**Kick-off: hotplate magnetic stirrer with probe stand**

Schools and small teaching labs want a low-cost bench unit that warms a beaker and stirs it at the same time, with a probe hanging in the liquid. Staff set heat and speed by hand, often in gloves, and want to see at a glance that the heat is on.

**Volume and cost:** 20,000 a year. Factory cost at most €45, stand included.

**Vessels:** up to the 2 L beaker, 132 mm across and 25 N full, which must not overhang the top. The top also takes 100 N pressed on its middle without lasting set.

**Stirring:** a loose 40 mm bar, from about 300 to at least 1,200 rpm. Eight hours a day, 250 days a year, for five years.

**Heating:** top surface to at least 170 °C. 2 L of water from 20 to 50 °C within an hour.

**Safety:** the housing stays at or below 80 °C at full heat in a 40 °C room. One failed part in the heat control must not let the top run away. IEC 61010-1, 61010-2-010 and 61010-2-051 apply.

**Supply:** 220 V, through a standard cord with an IEC 60320 C13 plug.

**Size and mass:** at most 185 mm wide and 260 mm deep on the bench, without the stand. At most 1.6 kg with it.

**Stand:** carries a meter probe (16 mm thick, 150 g, cable 4 mm) over the middle of the vessel, up to 250 mm above the top. It also guides a 7 mm thermometer and a 3 mm sensor. It comes off for storage, in pieces no longer than 250 mm.

**Environment:** 5 to 40 °C, indoors. Vessels boil over. The unit is wiped with water or 70% ethanol.

Processes and suppliers are open. Please come back with a layout and a verdict on each point above.

**Design reasoning**

**What the hour and the beaker ask for**

Warming 2 kg of water by 30 K takes 2 × 4,186 × 30 = 251 kJ. Over an hour that is 70 W into the water. I choose a 120 W heater, which leaves 50 W for losses. At 220 V it draws 0.55 A.

Five years of duty is 8 × 250 × 5 = 10,000 hours, too long for the brushes of a small motor. The mechanical loads are 25 N from a full beaker and 100 N pressed on the middle.

**Controls in front of the plate**

The panel takes 59 mm of plan depth. Beside a 132 mm beaker it would make the unit 191 mm wide, over the 185 allowed. In front of the plate it costs depth, which the brief has to spare. The body is 166 mm wide, and the unit is 229 mm deep from its front wall to the rocker of the rear switch.

The panel slopes at 28 degrees. Its two 30.5 mm knobs stand 106 mm apart, which leaves 106 − 30.5 = 75.5 mm between them for a gloved hand. Inlet and switch go to the rear, where the cord is out of the user's way.

**Turning a bar through a hot plate**

Fixed coils under the plate would have no moving parts. They would also put copper windings next to the heat and need a driver for several phases. The cost aim favours a bought 12 V brushless fan motor with its driver inside, carrying two magnets. It is rated 33 N mm, and I estimate the drag of bar and eddy currents at 13 N mm.

A full-disc heater would lie right over the magnets, which are rated 180 °C, while the heater may reach 235 °C. So the heater is a ring with a 52 mm bore, and the 50 mm rotor turns under its open middle. The spreader above still reaches 195 °C, so the magnets' own temperature has to be measured at full heat.

Everything between magnets and bar must be non-magnetic. Plate, spreader, heater, insulation pad and clamp disc add up to 0.8 + 3 + 1.5 + 3 + 1 = 9.3 mm. With 3.7 mm of air the magnets run 13 mm below the top.

**Filling the cold middle**

The top is a drawn cup of 0.8 mm stainless 304, 135 mm across, enamelled outside. Carbon steel would enamel as well but would shunt the magnets' field.

Stainless alone conducts too badly to feed the unheated middle. At 120 W over a 126 mm disc the flux is 9,600 W/m², and the drop from the heater's bore to the centre is q r²/4kt = 9,600 × 0.026² / (4 × 15 × 0.0008) = 135 K. A 3 mm aluminium spreader brings that to about 2.5 K.

Wave washers under the clamp nuts keep the stack pressed together as it warms and cools.

**Keeping the heat out of the housing**

Cast aluminium shells would stand the heat. Housing and base hold roughly 240 cm³ of wall, so aluminium at the same thickness adds 240 × (2.7 − 1.2) = 360 g and takes the unit to about 1.76 kg. They are moulded in flame-retardant PC-ABS instead, which softens not far above 100 °C.

Moulding the whole housing in a heat-proof plastic would work against the cost aim. Only one ring, the heat barrier, is glass-filled PPS. The hot unit stands on it through three steatite spacers, and the barrier stands on the housing's deck.

At 100 N each spacer passes 33 N to the barrier's 2.5 mm floor, 12.7 mm inside the neck. Over a strip 25 mm wide that is 6 × 33 × 12.7 / (25 × 2.5²) = 16 MPa, under a tenth of this material's strength when cold. Its strength when hot, the stud's hole and the pull of the nut have yet to be worked in.

**One path for air, another for spills**

Forty slots in the base let in air, none of them under the mains inlet or switch. The rotor draws it up the barrier's throat, with 2 mm of clearance all round, and throws it out under the plate's skirt.

Drips from the skirt land on the barrier's sloping shoulder and run to the deck. Inside the barrier's neck a 6 mm curb surrounds the deck's opening. It stands about 2.7 mm clear of the neck, and the neck's three key slots drain the gap. A ridge guards the panel and a 3 mm dam the inlet.

**When the thermostat fails**

A sensor on the spreader and a relay hold the set temperature, up to 195 °C. If the relay welds shut, a bimetal cut-out in series opens at 230 °C and stays open until it is reset by hand. Plate and motor plate each have an earth stud.

Speed is set by voltage and not measured. A display and a speed sensor would work against the cost aim.

**A stand that packs**

To hold the arm 250 mm above the top, a single rod would be about 335 mm long, over the 250 allowed. So two 195 mm rods screw together. In 12 mm, a common laboratory size, the pair would weigh 348 g against 155 g in 8 mm, and bring the total to 1.59 kg. I take 8 mm.

The rod pushes into a slit, ribbed socket on the rear left corner. A boss head with two star screws holds rod and arm in vee-shaped holes.

**Making 20,000 a year**

- **Injection moulding:** housing, base, barrier, knobs and probe holder. It asks for even walls, draft and cored bosses. The housing needs one slide, for the rear cut-outs.
- **Press tools:** plate, spreader, clamp disc, motor plate and yoke. The plate's 4 mm edge radius suits a single draw.
- **Die cutting:** overlay, lamp window and mica pad. The overlay is printed first.
- **Turning from bar:** rods, arm, rotor hub and boss head. The boss head's eyes are milled.
- **Pressing and firing:** spacers.
- **Etching and soldering:** the panel board and the power board, in FR4.

Heater, cut-out, sensor, motor, magnets, potentiometers, inlet, switch, feet, star screws and fasteners are bought.

**Building it up**

1. Weld the studs under the plate. Add spreader, sensor and cut-out, then heater, pad and clamp disc, then the earth wire, spacers and barrier. Plug the heater's wires on the cut-out.
2. Screw the motor to its plate and fit the rotor.
3. Fit panel board, lamp window, overlay and knobs to the housing.
4. Set the hot unit on the deck's keys. Bring the drive up from below; four screws pass through motor plate and deck into the barrier and hold all three.
5. Snap in inlet and switch, fit the power board, plug the wires, close the base and stick on the feet.

**Against the brief**

- **Beaker:** missed unless it stands within 1.5 mm of the centre, which the user judges by eye. The top is 135 mm across for 132 mm; the flat inside its edge radius is 127 mm. The top plate must measure 132 mm plus twice the largest placing error that a trial in gloves shows; the barrier grows with it, and both add mass. If the barrier would then reach over the ridge and drip on the panel, the panel must move forward into the 260 − 229 = 31 mm of spare depth.
- **100 N on the middle:** to be tested; 16 MPa worked in the barrier's floor.
- **Speed:** the top is trimmed to 1,500 rpm; both ends to be tested.
- **Five years' duty:** to be tested.
- **170 °C, and 2 L in an hour:** to be tested. The heat setting ends at 195 °C, and the heater gives 120 W for the 70 W needed.
- **Housing at 80 °C:** missed. I estimate 80 °C at the curb in a 40 °C room, give or take 10 K, so it may reach 80 + 10 = 90 °C. The barrier's neck must be taller, and the rotor hub with it, until the estimate is 80 − 10 = 70 °C. How much taller has to be worked out and tested, and it adds mass.
- **Single fault and IEC 61010:** to be tested. Resetting the cut-out means taking the base off.
- **Use in gloves:** to be tested, with 30.5 mm knobs 106 mm apart.
- **Heat shown at a glance:** missed in part. The red lamp lights while the thermostat calls for heat. It goes out at the set temperature though the top is hot, and stays lit if the cut-out has opened. It must instead light while the heater draws current or the sensor reads a top too hot to touch, which takes a current sensor on the power board and one more wire to the panel. With the mains switched off it is dark even over a hot top, so the hot-surface symbol is printed on the overlay, between the lamps. The green lamp shows the speed setting, not a turning bar.
- **Supply cord:** met, with a C14 inlet.
- **Footprint:** met as drawn, 166 × 229 mm of the 185 × 260 mm allowed.
- **Mass:** met as modelled, 1.4 kg with the stand. The larger top and the taller neck and hub may add 1.6 − 1.4 = 0.2 kg, to be checked once they are sized.
- **Stand:** height met, with the arm up to 305 mm above the top for the 250 mm asked. Reach met: the middle needs 111 mm from rod to clip, and arm and holder give about 180 mm. Packing met, longest piece 205 mm against 250 mm. The clip's grip on the probe, and the hold of boss head and socket under its 150 g, are to be tested. Thermometer and sensor are only guided and hang by their own head or collar. The socket takes only this 8 mm rod.
- **Spills, wiping and 5 to 40 °C:** to be tested. Apart from the film over the lamps nothing is sealed, so the unit must never be immersed.
- **Cost:** not costed. Parts, tools and assembly must be priced against the €45, stand included, before release. The bought motor with its driver, the unmeasured speed and the single PPS piece serve it.

The model that follows has none of these three changes yet. All of them hold up its release: two guard against burns, and the third keeps a full beaker from overhanging.

design.py (build123d, millimetres) builds the pieces and their assembly, and ends with product, the parts list, where each made piece names the folder of its shop programs. Its other words: bodies: what moves as one, the first standing still; joins: how the copies of a body hold; joints: a tree, each at 0 in the pose drawn; after: joints that move first; loose: taken away before the rest moves; stops: copies that meet at the end of a range; followers: pushed along until they touch; springs: their two ends; order: each copy with the way it comes from, and how far; show: about six seconds of the product at work; set: formed after fitting; comes_out: pulls right out; beside: lies by the product; carries: the load of its use; yearly: how many are made in a year; spec: the ratings, loads, sizes and flows of such a product; harnesses: wires and cables with their ends, holds and runs, cut to length. Part 1 of 2:

FILE: design.py
import math
from functools import cache

from build123d import *


UP = (Align.CENTER, Align.CENTER, Align.MIN)
DOWN = (Align.CENTER, Align.CENTER, Align.MAX)


def polar(r, angle):
    return r * math.cos(math.radians(angle)), r * math.sin(math.radians(angle))


def both_sides(*points):
    return [(side * x, y) for x, y in points for side in (-1, 1)]


# Housing; the plate's axis is x = y = 0
WALL, DRAFT, EDGE_R = 2.5, 1, 3
SEAM_Z, DECK_Z = 22, 60
CEILING_Z = DECK_Z - WALL
FRONT_Y, REAR_Y = -132, 88
PLAN = [(84, FRONT_Y, 20), (81.5, -75, 12), (80, -70.5, 12), (77, REAR_Y, 38)]  # right half: x, y, corner radius
SLOPE, KNOB_Y, KNOB_Z = 28, -107, 46
PANEL = Plane((0, KNOB_Y, KNOB_Z), x_dir=(1, 0, 0), z_dir=(0, *polar(1, 90 + SLOPE)))
RIDGE_V, RIDGE_R, VALLEY_R = 38, 4, 5  # spill ridge, up the panel from the knobs
BAY_W, BAY_Y, BAY_R, BAY_WALL, DAM_H = 104, 92, 11, 2, 3  # rear bay, and the dam that keeps spills off it
REAR = Plane((0, BAY_Y, SEAM_Z), x_dir=(-1, 0, 0), z_dir=(0, *polar(1, DRAFT)))
INLET_AT, INLET_CUT = (20, 18.5), (32, 27.5)  # cut-out for an IEC 60320 C14 inlet with fuse, on its side
SWITCH_AT, SWITCH_CUT = (-22, 18.5), (22, 19.4)
WINDOW_R, WINDOW_W, CURB_R, CURB_H = 51, 72, 53.2, 6  # opening under the heat barrier, and the curb that keeps spills out of it
KEY_ANGLES, KEY_L, KEY_W, KEY_H, KEY_PLAY = (90, 210, 330), 5, 1.6, 2.5, 0.3  # centre the barrier
LUG_AT, LUG_R, LUG_Z, LUG_FLANK, LUG_WALL = (-70, 88.5), 8, 47, 36, 2
SOCKET_D, SOCKET_FLOOR, SOCKET_RIB_R, SOCKET_RIBS = 8.8, 2.5, 0.8, (72, 115, 158)
SOCKET_SLIT, GRIP_RIB, ROD_GRIP, SOCKET_LEAD = 1.7, 30, 0.15, 1.5  # the ribs beside the slit stand into the rod
BOSS_D, PILOT_D, PILOT_L, CLEAR_D = 6.4, 2.4, 11.5, 3.4  # for 2.9 tapping screws
CASE_SCREWS = [(x, y, 35) for x, y in both_sides((69, -100))] + [(x, y, 46) for x, y in both_sides((60, 54))]
SEAT_RIBS_Y, RIB_T = (-88, -30, 15), 1.4
BOARD_RIB_X, BOARD_RIB_V, BOARD_RIB_L = 38, 18, 8  # bear the panel board where it is plugged

# Base
FOOT_D, FOOT_H, FOOT_SINK = 16, 5, 1
BASE_Z, RIM_Z, BASE_TUCK, BASE_CHIN, BASE_PLAY = FOOT_H - FOOT_SINK, SEAM_Z + 2, 2, 11, 0.3
FEET = both_sides((56, -103), (52, 66))
HOOK_W, HOOK_H, HOOK_PLAY = 36, 4.7, 0.15  # holds the rear wall in when the cord is pulled out
TOWER_BORE, TOWER_WALL = 6.6, 1.8
VENT, VENT_PITCH, VENT_COUNT = (26, 2.5), 7, 8
VENTS_AT = [(-46, -10), (-10, -10), (-46, -66), (-10, -66), (46, -66)]

# Panel
KNOB_X, KNOB_D, KNOB_H, KNOB_GAP, KNOB_WALL = 53, 30.5, 14, 1, 2
POINTER, POINTER_R, POINTER_H, POINTER_ANGLE = (6.4, 3.6), 9, 0.5, 225
KNOB_RANGE = [-15, 285]  # between the potentiometer's stops
LED_X, LED_V, LED_D, LED_PITCH = 26.5, 3, 3, 2.54
OVERLAY = [(76.5, -23.5, 13), (74, 31, 5)]  # right half: across, up the panel, corner radius
OVERLAY_T, OVERLAY_PLAY, OVERLAY_HOLE = 0.3, 0.2, 14
LAMP_WINDOW_W, LAMP_WINDOW_T, LED_SINK = 10, 0.2, 0.8  # clear film behind the overlay's lamp holes
POT_H, POT_BUSH, POT_SHAFT, POT_END, POT_TEETH, POT_TEETH_L = 10, 7, 6, 15, 18, 7  # 9 mm potentiometer, 6 mm splined shaft
POT_PINS, POT_LUGS, PIN_HOLE, LUG_SLOT = [(x, -7.5) for x in (-2.5, 0, 2.5)], both_sides((4.8, 0)), 1.1, (2.2, 1.3)
POT_HOLE, POT_GROOVE = POT_BUSH + 0.4, (0.25, 0.4)
KNOB_GRIP, KNOB_SEAT, KNOB_HUB_WALL, KNOB_LEAD = 0.2, 5.8, 1.5, 0.5

# Inside of the bought mains switch: a spring, a plunger and a contact blade for each pole
POLES_Y, WELL, CHAMBER, CONTACT = (-5.5, 5.5), (16.9, 20.3), (12.6, 5), (1.5, 4, 0.8)
PIVOT_Z, ROCKER_R, ROCKER_UNDER, ROCKER_TILT, SLEEVE_D, SLEEVE_L = 1, 8.3, 2, 10, 4, 8.5
PLUNGER_D, PLUNGER_L, PLUNGER_PLAY = 2.5, 4.5, 0.1
BLADE_L, BLADE_T, BLADE_TILT, FULCRUM_Z, TAB_T, TAB_W = 12, 0.5, 15, -9, 0.8, 4.8
CLICK_WIRE, CLICK_D, CLICK_FREE, CLICK_RATE = 0.3, 2.3, 7, 1.15
NOSE_OFF = PLUNGER_D / 2 + BLADE_T  # the nose's centre over the blade's underside
NOSE_REACH = ((PIVOT_Z - FULCRUM_Z) * math.cos(math.radians(BLADE_TILT)) - NOSE_OFF) / math.cos(math.radians(ROCKER_TILT + BLADE_TILT))
CLICK_FITTED = NOSE_REACH + PLUNGER_D / 2 - PLUNGER_L
SLEEVES = [Location((0, y, PIVOT_Z), (0, 180 - ROCKER_TILT, 0)) for y in POLES_Y]

# Boards
BOARD_T = 1.6
PANEL_BOARD, PANEL_BOARD_V, TRIMMER_AT, TRIMMER_HOLE = (126, 34), 7, (16, 12), (10, 6)
PANEL_BOARD_PLACE = PANEL.location * Pos(0, 0, -WALL - POT_H - BOARD_T)
POWER_BOARD, POWER_HOLES, POWER_AT, BOARD_HOLE = (40, 106), both_sides((16, -49), (16, 49)), (53, -10, 46), 3.2
POWER_SCREWS = [(POWER_AT[0] + x, POWER_AT[1] + y) for x, y in POWER_HOLES]

# Hot plate
PLATE_D, PLATE_H, PLATE_T, PLATE_R, PLATE_Z = 135, 14, 0.8, 4, 100
SPREADER_D, SPREADER_T = 126, 3
HEATER_D, HEATER_BORE, HEATER_T, HEATER_GAP = 120, 52, 1.5, 38
HEATER_LEADS, BEAD_D, BEAD_H, BEAD_HOLE = both_sides((27, 38)), 4.4, 7, 6
PAD_T, CLAMP_T, NOTCH_Y = 3, 1, 31
SPREADER_Z = PLATE_Z - PLATE_T - SPREADER_T
HEATER_Z = SPREADER_Z - HEATER_T
CLAMP_Z = HEATER_Z - PAD_T - CLAMP_T
RING_R = 43  # middle of the heater ring
STUDS = [polar(RING_R, angle) for angle in (30, 150, 270)]
EARTH_ANGLE, SENSOR_ANGLE, SENSOR_REACH, SENSOR_H = 213, 303, 6.5, 9
EARTH_AT, SENSOR_AT, CUTOUT_STUDS = polar(RING_R, EARTH_ANGLE), polar(RING_R, SENSOR_ANGLE), both_sides((12, RING_R))
SENSOR_STUD = polar(RING_R - 2, SENSOR_ANGLE)
STUD_HOLE, FLANGE_HOLE, SHORT_STUD_HOLE, SENSOR_HOLE = 4.8, 6.2, 5.2, 14
NUT_H, WASHER_T, LUG_T, LOCK_T, EAR_T = 3.2, 0.8, 0.8, 0.5, 0.9
SPACER_D, SPACER_H = 9, 4.5
CLAMP_NUT_Z = CLAMP_Z - LOCK_T - NUT_H

# Heat barrier
BARRIER_R, BAND_Z, BAND_R, SHOULDER_Z = 68.5, 71, 0.6, 78.5
FLOOR_Z = CLAMP_NUT_Z - SPACER_H
NECK_R, COLLAR_Z, THROAT_R = 56, 85, 27  # the rotor draws air up the throat and throws it out over the collar
SLOT_W, LEAD_SLOT, CUTOUT_WINDOW_D = 14, (64, 8), 20  # small, so that little hot air turns back down
DRIVE_SCREWS, BARRIER_PILOT_D, BARRIER_PILOT = both_sides((45, -8), (45, 8)), 2.5, 13.5

# Drive
MOTOR_PLATE, MOTOR_PLATE_T, MOTOR_PLATE_R = (104, 36), 1.5, 5
MOTOR_Z = CEILING_Z - MOTOR_PLATE_T
BOND_AT, BOND_D, BOND_L = (-29, 0), 4, 10  # earth stud of the motor plate
MOTOR_D, MOTOR_H, MOTOR_SPIGOT, SHAFT_D, SHAFT_FLAT, SHAFT_L = 42, 24, 16, 5, 4.3, 18
MOTOR_SCREWS, MOTOR_LEAD = [polar(16, 45 + 90 * k) for k in range(4)], (-MOTOR_D / 2 - 30, 0, -13.2)
HUB_D, HUB_H, HUB_SEAT, HUB_SPIGOT, HUB_HEAD, HUB_HEAD_H, SET_SCREW, SET_SCREW_Z = 12, 17, 12, 8, 9.2, 0.8, 3, 7
HUB_BORE, HUB_Z = SHAFT_D + 0.02, MOTOR_Z + SHAFT_L - HUB_SEAT  # the bore's floor stands on the shaft's end
MAGNET_D, MAGNET_H, MAGNET_X, YOKE_T, YOKE_GRIP = 20, 6, 15, 2, 0.05
MAGNETS, MAGNET_SCREW, MAGNET_SINK = both_sides((MAGNET_X, 0)), 3, 6.72  # countersunk for ISO 10642 M3

# Stand
ROD_D, ROD_L, ROD_CHAMFER, ROD_FLAT, ROD_FLAT_L = 8, 195, 0.5, 6.5, 4
ROD_THREAD, ROD_PITCH, ROD_STUD, ROD_RELIEF_D, ROD_RELIEF_L = 5, 0.8, 10, 3.9, 2
ROD_TAPPED, ROD_DRILLED = 12, 15
ARM_D, ARM_L = 7, 160
ARM_IN, ARM_GRIP = 9, 0.08
HOLDER_T, HOLDER_L, HOLDER_NECK, HOLDER_WAIST, HOLDER_WEB = 11, 41, 13.5, 21, 2.5
CLIP_D, CLIP_BORE, CLIP_GAP, CABLE_NOTCH = 23, 15.5, 4.2, (10.8, 7, 2.4)
PROBE_HOLES = [(16.5, 8), (25, 3.6)]  # thermometer and sensor: from the clip's middle, diameter
HEAD_D, HEAD_L, HEAD_THREAD, HEAD_CHAMFER = 18, 46, 6, 0.5
EYE_D, EYE_AT, VEE_D, VEE_AT = 8.6, 11.5, 4.2, 16.5  # pear-shaped holes, from the boss head's ends
EYE_LEAN = math.degrees(math.asin((EYE_D - VEE_D) / 2 / (VEE_AT - EYE_AT)))
STAR_D, STAR_HUB, STAR_HUB_H, STAR_H, STAR_STUD, STAR_GAP = 24, 12, 3, 10.5, 16, 0.5
ARM_AT, LOWER_ROD_AT, UPPER_ROD_AT, HEAD_AT = (150.5, -101.5), (184, 84), (192.5, -114), (229.5, -15.5)


def outline(half):
    """A symmetrical face from the rounded corners of its right half."""
    corners = [*half, *[(-x, y, r) for x, y, r in reversed(half)]]
    with BuildSketch() as face:
        Polygon(*[(x, y) for x, y, _ in corners], align=None)
        for x, y, r in corners:
            if r:
                fillet(face.vertices().sort_by_distance((x, y, 0))[0], r)
    return face.sketch


def inset_by(face, amount):
    return offset(face, -amount, mode=Mode.PRIVATE) if amount else face


def bay_plan():
    return outline([(BAY_W / 2, BAY_Y - 40, BAY_R), (BAY_W / 2, BAY_Y, BAY_R)])


@cache
def shell_body(inset):
    """Deck and sloping panel as one solid; inset by a wall, the room inside."""
    ridge, foot = PANEL.from_local_coords((0, RIDGE_V)), PANEL.from_local_coords((0, -40))
    valley = (ridge.Y + ridge.Z - DECK_Z, DECK_Z)
    with BuildSketch() as side:
        Polygon((foot.Y, 0), (REAR_Y + 10, 0), (REAR_Y + 10, DECK_Z), valley, (ridge.Y, ridge.Z), (foot.Y, foot.Z), align=None)
        fillet(side.vertices().sort_by(Axis.Y)[-1], RIDGE_R)
        fillet(side.vertices().sort_by_distance((*valley, 0))[0], VALLEY_R)
    with BuildPart() as body:
        with BuildSketch(Plane.XY.offset(SEAM_Z)):
            add(inset_by(outline(PLAN), inset))
        extrude(amount=DECK_Z + 5 - SEAM_Z, taper=DRAFT)
        with BuildSketch(Plane.YZ):
            add(inset_by(side.sketch, inset))
        extrude(amount=100, both=True, mode=Mode.INTERSECT)
        top = [f for f in body.faces() if f.normal_at().Z > 0.5]
        fillet([e for f in top for e in f.edges() if abs(e.center().X) > 1 or not FRONT_Y + 10 < e.center().Y < REAR_Y - 10], max(EDGE_R - inset, 0.8))
    return body.part


@cache
def housing_room():
    with BuildPart() as room:
        with BuildSketch(Plane.XY.offset(SEAM_Z)):
            add(inset_by(bay_plan(), BAY_WALL))
        extrude(amount=CEILING_Z - SEAM_Z, taper=DRAFT)
        add(shell_body(WALL))
    return room.part


def bay():
    with BuildPart() as part:
        with BuildSketch(Plane.XY.offset(SEAM_Z)):
            add(bay_plan())
        extrude(amount=DECK_Z + DAM_H - SEAM_Z, taper=DRAFT)
        fillet(part.edges().group_by(Axis.Z)[-1], 1)
        with BuildPart(mode=Mode.SUBTRACT) as trough:
            with BuildSketch(Plane.XY.offset(DECK_Z)):
                add(inset_by(bay_plan(), 2 * BAY_WALL))
            extrude(amount=DAM_H + 1, taper=-20)
            fillet(trough.edges().group_by(Axis.Z)[0], 1.5)
        split(bisect_by=Plane((0, BAY_Y - 3.5, DECK_Z + DAM_H), z_dir=(0, -1, 1.5)), keep=Keep.BOTTOM)  # the dam's ends run out
    return part.part


def rod_lug():
    """The lug on the rear left corner: two cored flanks tie a ribbed socket to the wall. Slit toward the wall, the socket is a spring clip."""
    _, _, corner_r = PLAN[-1]
    centre = Vector(-PLAN[-1][0] + corner_r - 1, REAR_Y - corner_r) - Vector(LUG_AT)
    seat = Plane((*LUG_AT, SEAM_Z), x_dir=centre, z_dir=(0, 0, 1))
    tip, reach, high = LUG_R / math.sin(math.radians(LUG_FLANK)), 19, LUG_Z - SEAM_Z
    ribs = [(ROD_D / 2 - ROD_GRIP, GRIP_RIB), *[(ROD_D / 2, angle) for angle in SOCKET_RIBS]]
    key_x, key_z = ROD_D / 2 - ROD_FLAT, SOCKET_FLOOR + ROD_FLAT_L - 0.3
    with BuildSketch() as plan:
        Polygon((-tip, 0), *[(reach, s * (reach + tip) * math.tan(math.radians(LUG_FLANK))) for s in (-1, 1)], align=None)
        fillet(plan.vertices().sort_by(Axis.X)[0], LUG_R)
    with BuildSketch() as pockets:
        add(inset_by(plan.sketch, LUG_WALL))
        Circle(SOCKET_D / 2 + LUG_WALL, mode=Mode.SUBTRACT)
        with Locations((centre.length, 0)):
            Circle(corner_r + 0.2, mode=Mode.SUBTRACT)
        fillet(pockets.vertices(), 1)
    with BuildPart() as socket:
        Cone(SOCKET_D / 2 - 0.1, SOCKET_D / 2 + 0.15, high, align=UP)
        with Locations(*[polar(crest + SOCKET_RIB_R, side * angle) for crest, angle in ribs for side in (-1, 1)]):  # no draft where they grip
            Cylinder(SOCKET_RIB_R, high - 2 * SOCKET_LEAD, align=UP, mode=Mode.SUBTRACT)
            with Locations((0, 0, high - 2 * SOCKET_LEAD)):
                Cone(SOCKET_RIB_R, 0.35, SOCKET_LEAD, align=UP, mode=Mode.SUBTRACT)
        with BuildSketch(Plane.XZ):  # half a floor, and the key for the rod's flat
            Polygon((-LUG_R, 0), (0.5, 0), (0.4, SOCKET_FLOOR), (key_x, SOCKET_FLOOR), (key_x, key_z - 0.4), (key_x - 0.3, key_z), (-LUG_R, key_z), align=None)
        extrude(amount=LUG_R, both=True, mode=Mode.SUBTRACT)
        with BuildSketch(Plane.XY.offset(high)), Locations((SOCKET_D / 2 + 1, 0)):
            Rectangle(2 * LUG_WALL + 1, SOCKET_SLIT)
        extrude(amount=-high, taper=0.6)
    with BuildPart() as lug:
        extrude(plan.sketch, high, dir=(0, 0, 1), taper=0.6)
        fillet(lug.edges().group_by(Axis.Z)[-1], 0.6)
        for pocket in pockets.faces():
            extrude(pocket.moved(Pos(0, 0, high)), high, dir=(0, 0, -1), taper=0.6, mode=Mode.SUBTRACT)
        add(socket.part, mode=Mode.SUBTRACT)
    return seat.location * lug.part


def rear_cutouts(depth):
    with BuildPart() as cut:
        with BuildSketch(Plane.XZ.offset(-BAY_Y + BAY_WALL + 2)):
            for (u, v), size, r in ((INLET_AT, INLET_CUT, 1), (SWITCH_AT, SWITCH_CUT, 0.3)):
                with Locations((-u, SEAM_Z + v)):
                    RectangleRounded(*size, r)
        extrude(amount=-depth)
    return cut.part


def deck_keys(play, high):
    """The keys on the deck; with play, their slots in the barrier's neck, which drain it too."""
    with BuildPart() as keys:
        with BuildSketch(Plane.XY.offset(DECK_Z)):
            with Locations(*[Location(polar(NECK_R + 0.4, angle), angle) for angle in KEY_ANGLES]):
                Rectangle(KEY_L, KEY_W + play)
        extrude(amount=high, taper=DRAFT)
    return keys.part


def board_ribs():
    foot = PANEL.from_local_coords((0, BOARD_RIB_V, -WALL - POT_H))
    with BuildPart() as ribs:
        with BuildSketch(Plane.XY.offset(foot.Z - BOARD_RIB_L / 2)), Locations(*both_sides((BOARD_RIB_X, foot.Y))):
            Rectangle(RIB_T - 0.4, BOARD_RIB_L)
        extrude(amount=DECK_Z - foot.Z + BOARD_RIB_L / 2, taper=-0.55)
        split(bisect_by=PANEL.offset(-WALL - POT_H))
    return ribs.part


def pot_holes():
    """Square to the panel, so that nut and potentiometer bear all round."""
    with BuildPart() as holes:
        with BuildSketch(PANEL.offset(-OVERLAY_T)), Locations(*both_sides((KNOB_X, 0))):
            Circle(POT_HOLE / 2)
        extrude(amount=OVERLAY_T - WALL)
    return holes.part


def lamp_window():
    with BuildSketch() as face, Locations((0, LED_V)):
        SlotCenterToCenter(2 * LED_X, LAMP_WINDOW_W)
    return face.sketch


@cache
def make_housing():
    with BuildPart() as inside:  # bosses and ribs
        for x, y, z in [*CASE_SCREWS, *[(x, y, POWER_AT[2]) for x, y in POWER_SCREWS]]:
            with Locations((x, y, z)):
                Cone(BOSS_D / 2, BOSS_D / 2 + 0.3, 16, align=UP)
                Cone(PILOT_D / 2 + 0.05, PILOT_D / 2 - 0.05, PILOT_L, align=UP, mode=Mode.SUBTRACT)
        with BuildSketch(Plane.XY.offset(RIM_Z)):  # these ribs stand on the base's rim
            for y in SEAT_RIBS_Y:
                wall_x = outline(PLAN).intersect(Edge.make_line((0, y), (100, y))).vertices().sort_by(Axis.X)[-1].X
                with Locations(*both_sides((wall_x - WALL, y))):
                    Rectangle(4, RIB_T - 0.5)
        extrude(amount=DECK_Z - RIM_Z, taper=-0.55)
        add(board_ribs())
        add(shell_body(WALL / 2), mode=Mode.INTERSECT)
    with BuildPart() as housing:
        add([shell_body(0), bay(), rod_lug()])
        with Locations((0, 0, DECK_Z)):  # the curb stands too far from the barrier's neck to wick
            Cone(CURB_R + 0.15, CURB_R - 0.05, CURB_H, align=UP)
            Cone(WINDOW_R + 0.2, WINDOW_R + 0.4, CURB_H, align=UP, mode=Mode.SUBTRACT)
        add(deck_keys(0, KEY_H))
        add(housing_room(), mode=Mode.SUBTRACT)
        add(inside.part)
        with BuildSketch(Plane.XY.offset(DECK_Z)):
            Circle(WINDOW_R)
            Rectangle(WINDOW_W, 2 * WINDOW_R + 2, mode=Mode.INTERSECT)
            with Locations(*DRIVE_SCREWS):
                Circle(CLEAR_D / 2)
        extrude(amount=-WALL, taper=1, mode=Mode.SUBTRACT)
        with BuildSketch(PANEL.offset(-OVERLAY_T)):
            add(inset_by(outline(OVERLAY), -OVERLAY_PLAY))
        extrude(amount=2, dir=(0, 0, 1), mode=Mode.SUBTRACT)
        with BuildSketch(PANEL.offset(-OVERLAY_T - LAMP_WINDOW_T)):
            add(inset_by(lamp_window(), -OVERLAY_PLAY))
        extrude(amount=2, dir=(0, 0, 1), mode=Mode.SUBTRACT)
        with Locations(*[PANEL.from_local_coords((x, LED_V, -WALL / 2)) for x in (-LED_X, LED_X)]):  # cored upright, so no slide is needed
            Cone(LED_D / 2 + 0.7, LED_D / 2 + 0.9, 10, mode=Mode.SUBTRACT)
        add(pot_holes(), mode=Mode.SUBTRACT)
        add(rear_cutouts(10), mode=Mode.SUBTRACT)
    return housing.part


@cache
def base_body(inset):
    """A tray that tucks in under the housing, most of all at the front."""
    (x, y, r), *sides = PLAN
    with BuildPart() as body:
        for rim, floor, wall in ((outline(PLAN), outline([(x, y + BASE_CHIN, r), *sides]), WALL), (bay_plan(), bay_plan(), BAY_WALL)):
            with BuildPart() as lobe:
                with BuildSketch(Plane.XY.offset(RIM_Z)):
                    add(inset_by(rim, wall + BASE_PLAY + inset))
                with BuildSketch(Plane.XY.offset(BASE_Z + inset)):
                    add(inset_by(floor, wall + BASE_PLAY + BASE_TUCK + inset))
                loft(ruled=True)
                fillet(lobe.edges().group_by(Axis.Z)[0], 4 - inset)
    return body.part


def base_towers(bores):
    """The screw towers, or the bores that are cored up into them."""
    with BuildPart() as towers:
        for x, y, z in CASE_SCREWS:
            r, high = TOWER_BORE / 2 + (0 if bores else TOWER_WALL), z - BASE_Z - (WALL if bores else 0)
            with Locations((x, y, BASE_Z)):
                Cone(r + high * math.tan(math.radians(DRAFT)), r, high, align=UP)
                if bores:
                    Cylinder(CLEAR_D / 2, z - BASE_Z, align=UP)
    return towers.part


def hook_groove():
    """Takes the lower edge of the rear wall, under the inlet."""
    with BuildPart() as groove:
        with BuildSketch(Plane.XY.offset(SEAM_Z - BASE_PLAY)), Locations((-INLET_AT[0], BAY_Y - BAY_WALL / 2)):
            Rectangle(HOOK_W + 1, BAY_WALL + 2 * HOOK_PLAY)
        extrude(amount=RIM_Z - SEAM_Z + BASE_PLAY, taper=-DRAFT)
    return groove.part


@cache
def make_base():
    trimmer = PANEL.from_local_coords(TRIMMER_AT)
    with BuildPart() as base:
        add(base_body(0))
        with BuildSketch(Plane.XY.offset(RIM_Z)), Locations((-INLET_AT[0], BAY_Y - BAY_WALL / 2)):
            Rectangle(HOOK_W, BAY_WALL + 2 * HOOK_PLAY + 4)
        extrude(amount=-HOOK_H, taper=2)
        add([hook_groove(), base_body(WALL)], mode=Mode.SUBTRACT)
        add(base_towers(False))
        add(base_towers(True), mode=Mode.SUBTRACT)
        with Locations(*[(x, y, BASE_Z) for x, y in FEET]):
            Cone(FOOT_D / 2 + 0.4, FOOT_D / 2 + 0.2, FOOT_SINK, align=UP, mode=Mode.SUBTRACT)
        with BuildSketch(Plane.XY.offset(BASE_Z + WALL)):
            with Locations(*VENTS_AT), GridLocations(0, VENT_PITCH, 1, VENT_COUNT):
                SlotOverall(*VENT)
            with Locations((trimmer.X, trimmer.Y + (trimmer.Z - BASE_Z - WALL / 2) * math.tan(math.radians(SLOPE)))):  # a driver sets the top speed through it
                SlotOverall(*TRIMMER_HOLE, rotation=90)
        extrude(amount=-WALL, taper=2, mode=Mode.SUBTRACT)
    return base.part


def make_overlay():
    with BuildPart() as overlay:
        with BuildSketch():
            add(outline(OVERLAY))
            with Locations(*both_sides((KNOB_X, 0))):
                Circle(OVERLAY_HOLE / 2, mode=Mode.SUBTRACT)
            with Locations(*both_sides((LED_X, LED_V))):
                Circle(LED_D / 2 + 0.1, mode=Mode.SUBTRACT)
        extrude(amount=OVERLAY_T)
    return overlay.part


def make_lamp_window():
    return extrude(lamp_window(), LAMP_WINDOW_T)


def make_knob():
    """Pointer toward +x; the splined bore squeezes the split 6 mm shaft."""
    end, ceiling = POT_END - WALL - KNOB_GAP, KNOB_H - KNOB_WALL
    with BuildPart() as knob:
        Cone(KNOB_D / 2, KNOB_D / 2 - 0.55, KNOB_H, align=UP)
        fillet(knob.edges().group_by(Axis.Z)[-1], 1.2)
        with BuildPart(mode=Mode.SUBTRACT) as hollow:
            Cone(KNOB_D / 2 - KNOB_WALL, KNOB_D / 2 - KNOB_WALL - 0.45, ceiling, align=UP)
            fillet(hollow.edges().group_by(Axis.Z)[-1], 0.6)
        with BuildSketch(Plane.XY.offset(ceiling)):  # hub
            Circle(POT_SHAFT / 2 + KNOB_HUB_WALL)
        extrude(amount=end - KNOB_SEAT - ceiling, taper=1)
        with BuildSketch(Plane.XY.offset(ceiling)), PolarLocations(KNOB_D / 4, 3, start_angle=60):  # ribs
            Rectangle(KNOB_D / 2 - 2 * KNOB_WALL, 1.2)
        extrude(amount=1 - KNOB_SEAT, taper=1)
        with BuildSketch(Plane.XY.offset(end)):
            Circle((POT_SHAFT - KNOB_GRIP) / 2)
            with PolarLocations(POT_SHAFT / 2, POT_TEETH, start_angle=180 / POT_TEETH):
                Rectangle(2 * POT_GROOVE[0], POT_GROOVE[1], mode=Mode.SUBTRACT)
        extrude(amount=-KNOB_SEAT, taper=-0.55, mode=Mode.SUBTRACT)
        with Locations((0, 0, end - KNOB_SEAT)):  # lead-in
            Cone(POT_SHAFT / 2 + KNOB_LEAD, POT_SHAFT / 2 - KNOB_LEAD, 2 * KNOB_LEAD, align=UP, mode=Mode.SUBTRACT)
        with BuildSketch(Plane.XY.offset(KNOB_H)):
            with Locations((POINTER_R, 0)):
                SlotOverall(*POINTER)
        extrude(amount=POINTER_H, taper=20)
    return knob.part


def plate_body(inset, high=PLATE_H):
    """The plate as a solid, its top at z = 0; inset by the sheet, the punch that draws it."""
    with BuildPart() as body:
        with Locations((0, 0, -inset)):
            Cylinder(PLATE_D / 2 - inset, high - inset, align=DOWN)
        fillet(body.edges().group_by(Axis.Z)[-1], PLATE_R - inset)
    return body.part


def make_top_plate():
    with BuildPart() as plate:
        add(plate_body(0))
        add(plate_body(PLATE_T), mode=Mode.SUBTRACT)
    return plate.part


SPREADER_HOLES = [(at, FLANGE_HOLE) for at in (*STUDS, EARTH_AT)] + [(at, SHORT_STUD_HOLE) for at in (*CUTOUT_STUDS, SENSOR_STUD)]
STACK_HOLES = [(at, STUD_HOLE) for at in (*STUDS, EARTH_AT)] + [(SENSOR_AT, SENSOR_HOLE)]
CLAMP_HOLES = STACK_HOLES + [(at, BEAD_HOLE) for at in HEATER_LEADS]
MOTOR_PLATE_HOLES = [((0, 0), MOTOR_SPIGOT + 0.2), (BOND_AT, BOND_D)] + [(at, CLEAR_D) for at in (*MOTOR_SCREWS, *DRIVE_SCREWS)]


def pierced(face, holes, thick):
    with BuildPart() as flat:
        with BuildSketch():
            add(face)
            for at, d in holes:
                with Locations(at):
                    Circle(d / 2, mode=Mode.SUBTRACT)
        extrude(amount=thick)
    return flat.part


def notched_disc():
    """Outline of pad and clamp disc: they cover the whole heater, and the notch lets the cut-out through."""
    with BuildSketch() as disc:
        Circle(HEATER_D / 2)
        with Locations((0, NOTCH_Y + HEATER_D / 2)):
            Rectangle(HEATER_GAP, HEATER_D, mode=Mode.SUBTRACT)
        fillet([v for v in disc.vertices() if v.Y > 1], 3)
    return disc.sketch


def make_heat_spreader():
    return pierced(Circle(SPREADER_D / 2), SPREADER_HOLES, SPREADER_T)


def make_insulation_pad():
    return pierced(notched_disc(), CLAMP_HOLES, PAD_T)


def make_clamp_disc():
    return pierced(notched_disc(), CLAMP_HOLES, CLAMP_T)


def make_motor_plate():
    return pierced(RectangleRounded(*MOTOR_PLATE, MOTOR_PLATE_R), MOTOR_PLATE_HOLES, MOTOR_PLATE_T)


def make_yoke(screw_hole=MAGNET_SCREW):
    return pierced(SlotCenterToCenter(2 * MAGNET_X, MAGNET_D), [((0, 0), HUB_SPIGOT - YOKE_GRIP), *[(at, screw_hole) for at in MAGNETS]], YOKE_T)


def make_spacer():
    with BuildPart() as spacer:
        Cylinder(SPACER_D / 2, SPACER_H, align=UP)
        chamfer(spacer.edges().filter_by(GeomType.CIRCLE), 0.3)
        Hole(STUD_HOLE / 2)
    return spacer.part


def barrier_bores():
    """Cored down into the screw bosses, to keep their walls even."""
    with BuildPart() as bores:
        with Locations(*[(x, y, FLOOR_Z) for x, y in DRIVE_SCREWS]):
            Cone(1.5, 1.7, FLOOR_Z - DECK_Z - BARRIER_PILOT - 1.5, align=DOWN)
    return bores.part


def make_heat_barrier():
    under, slot = FLOOR_Z - WALL, polar(RING_R, EARTH_ANGLE + 30)
    with BuildPart() as barrier:
        with BuildSketch(Plane.XZ):
            Polygon((BARRIER_R, BAND_Z), (BARRIER_R - 0.2, SHOULDER_Z), (NECK_R + 2.8, FLOOR_Z),  # band and drip shoulder
                    (NECK_R + 2.6, COLLAR_Z), (NECK_R + 0.8, COLLAR_Z), (NECK_R + 0.6, FLOOR_Z),  # collar inside the plate's skirt
                    (THROAT_R + 0.1, FLOOR_Z), (THROAT_R, under),  # throat round the rotor
                    (NECK_R - 0.3, under), (NECK_R, DECK_Z), (NECK_R + 2, DECK_Z), (NECK_R + 2.3, under),  # neck
                    (BARRIER_R - WALL, SHOULDER_Z - 1.6), (BARRIER_R - WALL + 0.2, BAND_Z), align=None)
        revolve(axis=Axis.Z)
        fillet([e for e in barrier.edges().filter_by(GeomType.CIRCLE) if e.radius > BARRIER_R - 0.5], BAND_R)
        with Locations(*[(x, y, DECK_Z) for x, y in DRIVE_SCREWS]):
            Cone(BOSS_D / 2, BOSS_D / 2 + 0.3, under - DECK_Z, align=UP)
            Cone(BARRIER_PILOT_D / 2, BARRIER_PILOT_D / 2 - 0.05, BARRIER_PILOT, align=UP, mode=Mode.SUBTRACT)
            Cone(CLEAR_D / 2, BARRIER_PILOT_D / 2 - 0.1, 0.6, align=UP, mode=Mode.SUBTRACT)
        add([barrier_bores(), deck_keys(KEY_PLAY, KEY_H + 2)], mode=Mode.SUBTRACT)
        with BuildSketch(Plane.XY.offset(FLOOR_Z)):  # windows for cut-out and heater leads, earth lug and sensor
            with Locations((0, RING_R)):
                Circle(CUTOUT_WINDOW_D / 2)
            with Locations((0, HEATER_LEADS[0][1])):
                SlotOverall(*LEAD_SLOT)
            SlotArc(RadiusArc(EARTH_AT, slot, -RING_R), SLOT_W)
            with Locations(SENSOR_AT):
                Circle(SLOT_W / 2)
            with Locations(*STUDS):
                Circle(STUD_HOLE / 2 + 0.1)
        extrude(amount=-WALL, taper=1, mode=Mode.SUBTRACT)
    return barrier.part


def make_rotor_hub(staked=True):
    """Its knurled spigot is staked over the yoke."""
    tail = HUB_HEAD_H * (HUB_HEAD / HUB_SPIGOT) ** 2
    with BuildPart() as hub:
        Cylinder(HUB_D / 2, HUB_H, align=UP)
        Cylinder(HUB_SPIGOT / 2, HUB_H + YOKE_T + (0 if staked else tail), align=UP)
        if staked:
            with Locations((0, 0, HUB_H + YOKE_T)):
                Cylinder(HUB_HEAD / 2, HUB_HEAD_H, align=UP)
        Cylinder(HUB_BORE / 2, HUB_SEAT, align=UP, mode=Mode.SUBTRACT)
        with Locations(Location((0, 0, SET_SCREW_Z), (0, 90, 0))):
            Cylinder(SET_SCREW / 2, HUB_D, align=UP, mode=Mode.SUBTRACT)
    return hub.part


def make_panel_board():
    with BuildPart() as board:
        with BuildSketch():
            with Locations((0, PANEL_BOARD_V)):
                RectangleRounded(*PANEL_BOARD, 2)
            with Locations(*[Location(at, 180) for at in both_sides((KNOB_X, 0))]):
                with Locations(*POT_PINS):
                    Circle(PIN_HOLE / 2, mode=Mode.SUBTRACT)
                with Locations(*POT_LUGS):
                    SlotOverall(*LUG_SLOT, rotation=90, mode=Mode.SUBTRACT)
            with Locations(*both_sides((LED_X, LED_V))), GridLocations(LED_PITCH, 0, 2, 1):
                Circle(0.45, mode=Mode.SUBTRACT)
        extrude(amount=BOARD_T)
    return board.part


def make_power_board():
    return pierced(RectangleRounded(*POWER_BOARD, 2), [(at, BOARD_HOLE) for at in POWER_HOLES], BOARD_T)


def bar(d, length):
    with BuildPart() as part:
        Cylinder(d / 2, length, align=UP)
        chamfer(part.edges().filter_by(GeomType.CIRCLE), ROD_CHAMFER)
    return part.part


def make_lower_rod():
    with BuildPart() as rod:
        add(bar(ROD_D, ROD_L))
        with Locations((0, 0, ROD_L)):  # M5 for the upper rod
            Hole(ROD_THREAD / 2, ROD_TAPPED)
            Hole((ROD_THREAD - ROD_PITCH) / 2, ROD_DRILLED)
        with Locations((0, ROD_FLAT, 0)):
            Box(ROD_D, ROD_D, ROD_FLAT_L, align=UP, mode=Mode.SUBTRACT)
    return rod.part


def make_upper_rod():
    with BuildPart() as rod:
        add(bar(ROD_D, ROD_L))
        with Locations((0, 0, ROD_L)):
            Cylinder(ROD_RELIEF_D / 2, ROD_RELIEF_L, align=UP)
        with Locations((0, 0, ROD_L + ROD_RELIEF_L)):
            Cylinder(ROD_THREAD / 2, ROD_STUD - ROD_RELIEF_L, align=UP)
        chamfer(rod.edges().sort_by(Axis.Z)[-1], ROD_CHAMFER)
    return rod.part


def make_arm():
    return bar(ARM_D, ARM_L)


def make_probe_holder():
    """The clip's middle is the origin, the arm leaves toward +y, and the mould parts at z = 0."""
    notch_x, notch_y, notch_d = CABLE_NOTCH
    neck = outline([(HOLDER_WAIST / 2 + 0.6, 0, 0), (HOLDER_NECK / 2, HOLDER_L, 1)])
    with BuildPart() as holder:
        with BuildSketch():
            Circle(CLIP_D / 2)
            add(neck)
            Circle(CLIP_BORE / 2, mode=Mode.SUBTRACT)
            with Locations((0, -CLIP_D / 2)):
                Rectangle(CLIP_GAP, CLIP_D / 2, mode=Mode.SUBTRACT)
            with Locations(*both_sides((notch_x, notch_y))):
                Circle(notch_d / 2, mode=Mode.SUBTRACT)
        extrude(amount=HOLDER_T / 2, taper=DRAFT)
        with BuildSketch(Plane.XY.offset(HOLDER_T / 2)) as pocket:
            add(outline([(8.2, 0, 0), (4.8, HOLDER_L - ARM_IN - 2.5, 0)]))
            Circle(CLIP_BORE / 2 + 2.2, mode=Mode.SUBTRACT)
            fillet(pocket.vertices(), 1.5)
        extrude(amount=(HOLDER_WEB - HOLDER_T) / 2, taper=3, mode=Mode.SUBTRACT)
        mirror(about=Plane.XY)
        for y, d in PROBE_HOLES:
            with Locations((0, y)):
                Cylinder(d / 2, HOLDER_WEB, mode=Mode.SUBTRACT)
        with Locations(Location((0, HOLDER_L, 0), (90, 0, 0))):
            Cylinder((ARM_D - ARM_GRIP) / 2, ARM_IN, align=UP, mode=Mode.SUBTRACT)
    return holder.part


def pear():
    """A rod's eye, which narrows to a vee toward the boss head's middle."""
    (ex, ey), (vx, vy) = polar(EYE_D / 2, 90 + EYE_LEAN), polar(VEE_D / 2, 90 + EYE_LEAN)
    eye, vee = HEAD_L / 2 - EYE_AT, HEAD_L / 2 - VEE_AT
    with BuildSketch() as face:
        with BuildLine():
            ThreePointArc((eye + ex, -ey), (eye + EYE_D / 2, 0), (eye + ex, ey))
            Line((eye + ex, ey), (vee + vx, vy))
            ThreePointArc((vee + vx, vy), (vee - VEE_D / 2, 0), (vee + vx, -vy))
            Line((vee + vx, -vy), (eye + ex, -ey))
        make_face()
    return face.sketch


def make_boss_head():
    """Lies along x; its two eyes cross at right angles."""
    with BuildPart() as head:
        Cylinder(HEAD_D / 2, HEAD_L, rotation=(0, 90, 0))
        chamfer(head.edges().filter_by(GeomType.CIRCLE), HEAD_CHAMFER)
        for plane in (Plane.XY, Plane((0, 0, 0), x_dir=(-1, 0, 0), z_dir=(0, 1, 0))):
            with BuildSketch(plane):
                add(pear())
            extrude(amount=HEAD_D, both=True, mode=Mode.SUBTRACT)
            with Locations(plane.location * Location((HEAD_L / 2, 0, 0), (0, 90, 0))):
                Cylinder(HEAD_THREAD / 2, EYE_AT, align=DOWN, mode=Mode.SUBTRACT)
    return head.part


# Bought parts


def make_heater():
    with BuildSketch() as ring:
        Circle(HEATER_D / 2)
        Circle(HEATER_BORE / 2, mode=Mode.SUBTRACT)
        with Locations((0, HEATER_D / 2)):
            Rectangle(HEATER_GAP, HEATER_D, mode=Mode.SUBTRACT)
    with BuildPart() as heater:
        add(pierced(ring.sketch, STACK_HOLES, HEATER_T))
        with Locations(*HEATER_LEADS):  # ceramic beads take the leads through pad and clamp disc
            Cylinder(BEAD_D / 2, BEAD_H, align=DOWN)
    return heater.part


def make_cutout():
    """Sensing face on z = 0, two 6.3 tabs toward +z; it stays open until the button between them is pressed, with the base off."""
    with BuildPart() as cutout:
        with BuildSketch():
            SlotOverall(32, 8)
            Circle(9.7)
            with GridLocations(2 * CUTOUT_STUDS[1][0], 0, 2, 1):
                Circle(CLEAR_D / 2, mode=Mode.SUBTRACT)
        extrude(amount=EAR_T)
        Cylinder(7.5, 13, align=UP)
        Cylinder(1.5, 18, align=UP)
        with Locations((-6, 0, 13), (6, 0, 13)):
            Box(0.8, 6.3, 9, align=UP)
    return cutout.part


def make_sensor():
    """A ring lug on z = 0, its barrel bent up toward +z."""
    with BuildPart() as sensor:
        with BuildSketch():
            Circle(4)
            with Locations((SENSOR_REACH / 2, 0)):
                Rectangle(SENSOR_REACH, 3)
            Circle(1.6, mode=Mode.SUBTRACT)
        extrude(amount=LUG_T)
        with Locations((SENSOR_REACH, 0)):
            Cylinder(1.6, SENSOR_H, align=UP)
    return sensor.part


def make_weld_stud(d, length):
    with BuildPart() as stud:
        Cylinder(d / 2, length, align=UP)
        chamfer(stud.edges().sort_by(Axis.Z)[-1], 0.3)
        Cylinder(d / 2 + 0.75, 1, align=UP)
    return stud.part


def make_clinch_stud():
    with BuildPart() as stud:
        Cylinder(BOND_D / 2, BOND_L, align=UP)
        chamfer(stud.edges().sort_by(Axis.Z)[-1], 0.45)
    return stud.part


def make_nut(d, flats, high):
    with BuildPart() as nut:
        with BuildSketch():
            RegularPolygon(flats / 2, 6, major_radius=False)
            Circle(d / 2, mode=Mode.SUBTRACT)
        extrude(amount=high)
    return nut.part


def make_washer(outside, bore, thick):
    return pierced(Circle(outside / 2), [((0, 0), bore)], thick)


def make_lock_washer():
    with BuildSketch() as star:
        Circle(4)
        with PolarLocations(4, 11):
            Rectangle(2, 0.8, mode=Mode.SUBTRACT)
    return pierced(star.sketch, [((0, 0), 4.3)], LOCK_T)


def make_screw(d, length, head, point=0):
    with BuildPart() as screw:
        Cylinder(head / 2, 2.4, align=UP)
        fillet(screw.edges().sort_by(Axis.Z)[-1], 1.2)
        Cylinder(d / 2, length - point, align=DOWN)
        if point:
            with Locations((0, 0, -length)):
                Cone(0.3, d / 2, point, align=UP)
        with Locations((0, 0, 2.4)), PolarLocations(0, 2, angular_range=180):
            Box(3, 0.7, 1.3, align=DOWN, mode=Mode.SUBTRACT)
    return screw.part


def make_magnet_screw():
    with BuildPart() as screw:
        Cylinder(MAGNET_SCREW / 2, MAGNET_H + YOKE_T, align=DOWN)
        chamfer(screw.edges().sort_by(Axis.Z)[0], 0.3)
        Cone(0, MAGNET_SINK / 2, MAGNET_SINK / 2, align=DOWN)
        with BuildSketch():
            RegularPolygon(1, 6, major_radius=False)
        extrude(amount=-1.3, mode=Mode.SUBTRACT)
    return screw.part


def make_set_screw():
    with BuildPart() as screw:
        Cylinder(SET_SCREW / 2, 4, align=DOWN)
        chamfer(screw.edges().sort_by(Axis.Z)[0], 0.35)
        with BuildSketch():
            RegularPolygon(0.75, 6, major_radius=False)
        extrude(amount=-1.5, mode=Mode.SUBTRACT)
    return screw.part


def make_motor():
    with BuildPart() as motor:
        Cylinder(MOTOR_D / 2, MOTOR_H, align=DOWN)
        fillet(motor.edges().sort_by(Axis.Z)[0], 3.6)
        chamfer(motor.edges().sort_by(Axis.Z)[-1], 0.6)
        Cylinder(MOTOR_SPIGOT / 2, 2, align=UP)
        with Locations(*MOTOR_SCREWS):
            Hole(1.5, 4)
        with Locations((0, 0, 2)):
            Hole(SHAFT_D / 2 + 0.05, 19.2)
    return motor.part


def make_motor_cable():
    """Its grommet and first stretch, toward -x."""
    with BuildPart() as cable:
        with Locations(Location(MOTOR_LEAD, (0, 90, 0))):
            Cylinder(1.5, 30, align=UP)
            with Locations((0, 0, 26)):
                Cylinder(2.5, 4, align=UP)
    return cable.part


def make_motor_shaft():
    with BuildPart() as shaft:
        with Locations((0, 0, SHAFT_L)):
            Cylinder(SHAFT_D / 2, SHAFT_L + 17.2, align=DOWN)
        chamfer(shaft.edges().sort_by(Axis.Z)[-1], 0.4)
        with Locations((SHAFT_FLAT, 0, SHAFT_L)):
            Box(SHAFT_D, SHAFT_D, 10, align=DOWN, mode=Mode.SUBTRACT)
    return shaft.part


def make_magnet():
    with BuildPart() as magnet:
        Cylinder(MAGNET_D / 2, MAGNET_H, align=UP)
        chamfer(magnet.edges().filter_by(GeomType.CIRCLE), 0.2)
        with Locations((0, 0, MAGNET_H)):
            CounterSinkHole(CLEAR_D / 2, MAGNET_SINK / 2, counter_sink_angle=90)
    return magnet.part


def make_potentiometer():
    """Stands on the board at z = 0."""
    with BuildPart() as pot:
        with BuildSketch(), Locations((0, -0.3)):
            RectangleRounded(9.5, 10.6, 0.8)
        extrude(amount=POT_H)
        with Locations((0, -5.55, POT_H / 2)):
            Box(8.5, 4.5, 1.6)
        with Locations(*[(x, y, POT_H / 2) for x, y in POT_PINS]):
            Box(0.9, 0.5, POT_H / 2 + 3.5, align=DOWN)
        with Locations(*[(x, y, POT_H) for x, y in POT_LUGS]):
            Box(0.8, 1.8, POT_H + 3.5, align=DOWN)
        Cylinder(POT_BUSH / 2, POT_H + 5, align=UP)
        with Locations((0, 0, POT_H + 5)):
            Hole(POT_SHAFT / 2 + 0.06, 7)
    return pot.part


def make_potentiometer_shaft():
    """Split, so that its teeth spring into the knob."""
    with BuildPart() as shaft:
        with Locations((0, 0, POT_H + POT_END)):
            Cylinder(POT_SHAFT / 2, POT_END + 1.8, align=DOWN)
            chamfer(shaft.edges().sort_by(Axis.Z)[-1], 0.5)
            Box(1, 2 * POT_SHAFT, POT_TEETH_L, align=DOWN, mode=Mode.SUBTRACT)
            with PolarLocations(POT_SHAFT / 2, POT_TEETH, start_angle=180 / POT_TEETH):
                Box(2 * POT_GROOVE[0], POT_GROOVE[1], POT_TEETH_L, align=DOWN, mode=Mode.SUBTRACT)
    return shaft.part


def make_led():
    """On its spacer, which stands on the board at z = 0."""
    with BuildPart() as led:
        Cylinder(LED_D / 2, POT_H + WALL - LED_SINK, align=UP)
        fillet(led.edges().sort_by(Axis.Z)[-1], LED_D / 2 - 0.1)
        Cylinder(2.2, 8, align=UP)
        with GridLocations(LED_PITCH, 0, 2, 1):
            Box(0.5, 0.5, 3, align=DOWN)
    return led.part

def make_inlet():
    """IEC 60320 C14: pins 4 x 2, 14 apart, earth 4 off and 3 longer. The flange's back is z = 0."""
    pins = [(-7, 3), (7, 3), (0, 7)]
    with BuildPart() as inlet:
        with BuildSketch():
            RectangleRounded(31, 36, 2)
        extrude(amount=3)
        with BuildSketch():
            RectangleRounded(INLET_CUT[1] - 0.4, INLET_CUT[0] - 0.4, 2.3)
        extrude(amount=-24)
        with BuildSketch(Plane.XY.offset(3)):
            add(outline([(12.3, -3.3, 1), (12.3, 8.3, 0), (7.3, 13.3, 0)]))
        extrude(amount=-16.5, mode=Mode.SUBTRACT)
        for (x, y), length in zip(pins, (12, 12, 15)):
            with Locations((x, y, -13.5)):
                Box(2, 4, length, align=UP)
        with Locations(*[(x, y, -24) for x, y in pins]):
            Box(0.8, 6.3, 8, align=DOWN)
        with BuildSketch(Plane.XZ):  # snaps
            Polygon((13.25, -BAY_WALL - 0.1), (13.25, -9), (14.5, -BAY_WALL - 0.1), align=None)
            mirror(about=Plane.YZ)
        extrude(amount=4, both=True)
        with BuildSketch(Plane.XY.offset(3)), Locations((0, -10.2)):
            Rectangle(24, 8)
            Rectangle(23, 7, mode=Mode.SUBTRACT)
        extrude(amount=-1.5, mode=Mode.SUBTRACT)
    return inlet.part


def make_switch():
    """The rim's back is z = 0; four 4.8 tabs. The well's floor stops the rocker both ways."""
    stop_z = PIVOT_Z - ROCKER_R * math.sin(math.asin(ROCKER_UNDER / ROCKER_R) + math.radians(ROCKER_TILT))
    drop = BLADE_L / 2 * math.sin(math.radians(BLADE_TILT))
    floor_z, contact_z = FULCRUM_Z - drop - CONTACT[2], FULCRUM_Z + drop + BLADE_T * math.cos(math.radians(BLADE_TILT))
    with BuildPart() as switch:
        Box(21, 24, 2, align=UP)
        chamfer(switch.faces().sort_by(Axis.Z)[-1].edges(), 0.5)
        Box(18.9, 21.7, 12.5, align=DOWN)
        with BuildSketch(Plane.XZ):  # snaps
            Polygon((9.4, -BAY_WALL - 0.1), (9.4, -8), (10.2, -BAY_WALL - 0.1), align=None)
            mirror(about=Plane.YZ)
        extrude(amount=4.8, both=True)
        with Locations((0, 0, stop_z)):
            Box(*WELL, 10, align=UP, mode=Mode.SUBTRACT)
        with Locations(*[(0, y, floor_z) for y in POLES_Y]):
            Box(*CHAMBER, -floor_z, align=UP, mode=Mode.SUBTRACT)
        with BuildSketch(*[Plane.XZ.offset(y) for y in POLES_Y]):  # the middle tabs end in the blades' fulcrums
            Polygon(*both_sides((TAB_T / 2, floor_z)), (0, FULCRUM_Z), align=None)
        extrude(amount=TAB_W / 2, both=True)
        with Locations(*[((CHAMBER[0] - CONTACT[0]) / 2, y, z) for y in POLES_Y for z in (floor_z, contact_z)]):
            Box(*CONTACT, align=UP)  # under each blade's tip a rest; over it the contact, to which the outer tab rises in the wall
        with Locations(Location((0, 0, PIVOT_Z), (90, 0, 0))):
            Cylinder(0.65, 21.2, mode=Mode.SUBTRACT)
        with Locations(*[(x, y, -12.5) for x in (0, 7) for y in POLES_Y]):
            Box(TAB_T, TAB_W, 7.5, align=DOWN)
    return switch.part


def make_switch_rocker():
    """Drawn off; it tips about y, 1 above the rim's back."""
    with BuildPart() as rocker:
        with BuildSketch(Plane.XZ), Locations(Location((0, PIVOT_Z), ROCKER_TILT)):
            Circle(ROCKER_R)
            Polygon((0, 1.3), (-ROCKER_R, 2.8), *both_sides((ROCKER_R, -ROCKER_UNDER)), (ROCKER_R, 2.8), align=None, mode=Mode.INTERSECT)
        extrude(amount=10, both=True)
        with Locations((0, 0, PIVOT_Z)):
            Cylinder(0.6, 21.1, rotation=(90, 0, 0))
        with Locations(*SLEEVES):  # each takes a spring and its plunger
            Cylinder(SLEEVE_D / 2, SLEEVE_L, align=UP)
            Cylinder((PLUNGER_D + PLUNGER_PLAY) / 2, SLEEVE_L, align=UP, mode=Mode.SUBTRACT)
    return rocker.part


def make_switch_spring():
    return pierced(Circle(CLICK_D / 2), [((0, 0), CLICK_D - 2 * CLICK_WIRE)], CLICK_FITTED)


def make_switch_plunger():
    """The spring bears on z = 0; the round nose slides on the blade."""
    with BuildPart() as plunger:
        with Locations((0, 0, PLUNGER_L - PLUNGER_D / 2)):
            Cylinder(PLUNGER_D / 2, PLUNGER_L - PLUNGER_D / 2, align=DOWN)
            Sphere(PLUNGER_D / 2, arc_size1=0, align=UP)
    return plunger.part


def make_switch_blade():
    """A see-saw about y: it tips as the plunger passes over its fulcrum."""
    with BuildPart() as blade:
        Box(BLADE_L, TAB_W, BLADE_T, align=UP)
    return blade.part


def make_foot():
    """The adhesive face is z = 0."""
    with BuildPart() as foot:
        Cone(FOOT_D / 2 - 1.1, FOOT_D / 2, FOOT_H, align=DOWN)
        fillet(foot.edges().sort_by(Axis.Z)[0], 1.5)
    return foot.part


def make_star_knob():
    with BuildPart() as knob:
        with BuildSketch(Plane.XY.offset(STAR_HUB_H)) as star:
            Circle(STAR_D / 2)
            with PolarLocations(STAR_D * 0.54, 6):
                Circle(STAR_D * 0.16, mode=Mode.SUBTRACT)
            fillet(star.vertices(), 1.2)
        extrude(amount=STAR_H - STAR_HUB_H)
        with Locations((0, 0, STAR_H - 40)):
            Sphere(40, mode=Mode.INTERSECT)
        Cylinder(STAR_HUB / 2, STAR_HUB_H, align=UP)
        Cylinder(HEAD_THREAD / 2, STAR_H - 3, align=UP, mode=Mode.SUBTRACT)
    return knob.part


def make_star_stud():
    with BuildPart() as stud:
        with Locations((0, 0, -STAR_STUD)):
            Cylinder(HEAD_THREAD / 2, STAR_STUD + STAR_H - 3, align=UP)
        chamfer(stud.edges().sort_by(Axis.Z)[0], 0.6)
    return stud.part


def under(at, z):
    """A place that points down from the height z."""
    return Location((*at[:2], z), (180, 0, 0))


POTS = [PANEL_BOARD_PLACE * Pos(x, 0, BOARD_T) * Rot(0, 0, 180) for x in (-KNOB_X, KNOB_X)]  # heat, speed
KNOBS = [PANEL.location * Pos(x, 0, KNOB_GAP) * Rot(0, 0, POINTER_ANGLE) for x in (-KNOB_X, KNOB_X)]
INLET = REAR.location * Pos(*INLET_AT) * Rot(0, 0, -90)
SWITCH = REAR.location * Pos(*SWITCH_AT) * Rot(0, 0, 90)
PLUNGERS = [SWITCH * sleeve * Pos(0, 0, CLICK_FITTED) for sleeve in SLEEVES]
BLADES = [SWITCH * Location((0, y, FULCRUM_Z), (0, BLADE_TILT, 0)) for y in POLES_Y]
HEAD = Pos(*HEAD_AT, make_star_knob().bounding_box().max.X) * Rot(0, 0, -85)
STARS = [HEAD * Pos(side * (HEAD_L / 2 + STAR_GAP), 0, 0) * Rot(0, side * 90, 0) for side in (1, -1)]
HOLDER = Pos(*ARM_AT, HOLDER_T / 2)
SENSOR = under(SENSOR_STUD, SPREADER_Z) * Rot(0, 0, -SENSOR_ANGLE)
MOTOR = Pos(0, 0, MOTOR_Z) * Rot(0, 0, 90)  # its cable toward the front

if __name__ == "__main__":
    long_stud, short_stud = make_weld_stud(4, 25), make_weld_stud(3, 8)
    nut, small_nut, pot_nut = make_nut(4, 7, NUT_H), make_nut(3, 5.5, 2.4), make_nut(POT_BUSH, 10, 2)
    washer, wave_washer, small_wave_washer = make_washer(9, 4.3, WASHER_T), make_washer(9, 4.3, LOCK_T), make_washer(7, 3.2, LOCK_T)
    board_screw, case_screw, drive_screw = (make_screw(2.9, length, 5.5, 2.3) for length in (9.5, 13, 16))
    motor_screw, magnet_screw, lock_washer = make_screw(3, 5, 5.6), make_magnet_screw(), make_lock_washer()
    spacer, magnet, knob, pot, pot_shaft = make_spacer(), make_magnet(), make_knob(), make_potentiometer(), make_potentiometer_shaft()
    foot, star_knob, star_stud = make_foot(), make_star_knob(), make_star_stud()
    assembly = Compound(children=[
        Pos(0, 0, 0) * make_housing(),  # Housing-1
        Pos(0, 0, 0) * make_base(),  # Base-1
        *[Pos(x, y, FOOT_H) * foot for x, y in FEET],  # Foot
        *[under(at, at[2] - WALL) * case_screw for at in CASE_SCREWS],  # Case screw
        PANEL.location * Pos(0, 0, -OVERLAY_T) * make_overlay(),  # Overlay-1
        PANEL.location * Pos(0, 0, -OVERLAY_T - LAMP_WINDOW_T) * make_lamp_window(),  # Lamp window-1
        PANEL_BOARD_PLACE * make_panel_board(),  # Panel board-1
        POTS[0] * pot,  # Heat potentiometer-1
        POTS[1] * pot,  # Speed potentiometer-1
        POTS[0] * Rot(0, 0, KNOB_RANGE[0]) * pot_shaft,  # Heat potentiometer shaft-1
        POTS[1] * Rot(0, 0, KNOB_RANGE[0]) * pot_shaft,  # Speed potentiometer shaft-1
        *[place * Pos(0, 0, POT_H + WALL - OVERLAY_T) * pot_nut for place in POTS],  # Bush nut
        *[place * knob for place in KNOBS],  # Knob
        PANEL_BOARD_PLACE * Pos(-LED_X, LED_V, BOARD_T) * make_led(),  # Red LED-1
        PANEL_BOARD_PLACE * Pos(LED_X, LED_V, BOARD_T) * make_led(),  # Green LED-1
        under(POWER_AT, POWER_AT[2]) * make_power_board(),  # Power board-1
        *[under(at, POWER_AT[2] - BOARD_T) * board_screw for at in POWER_SCREWS],  # Board screw
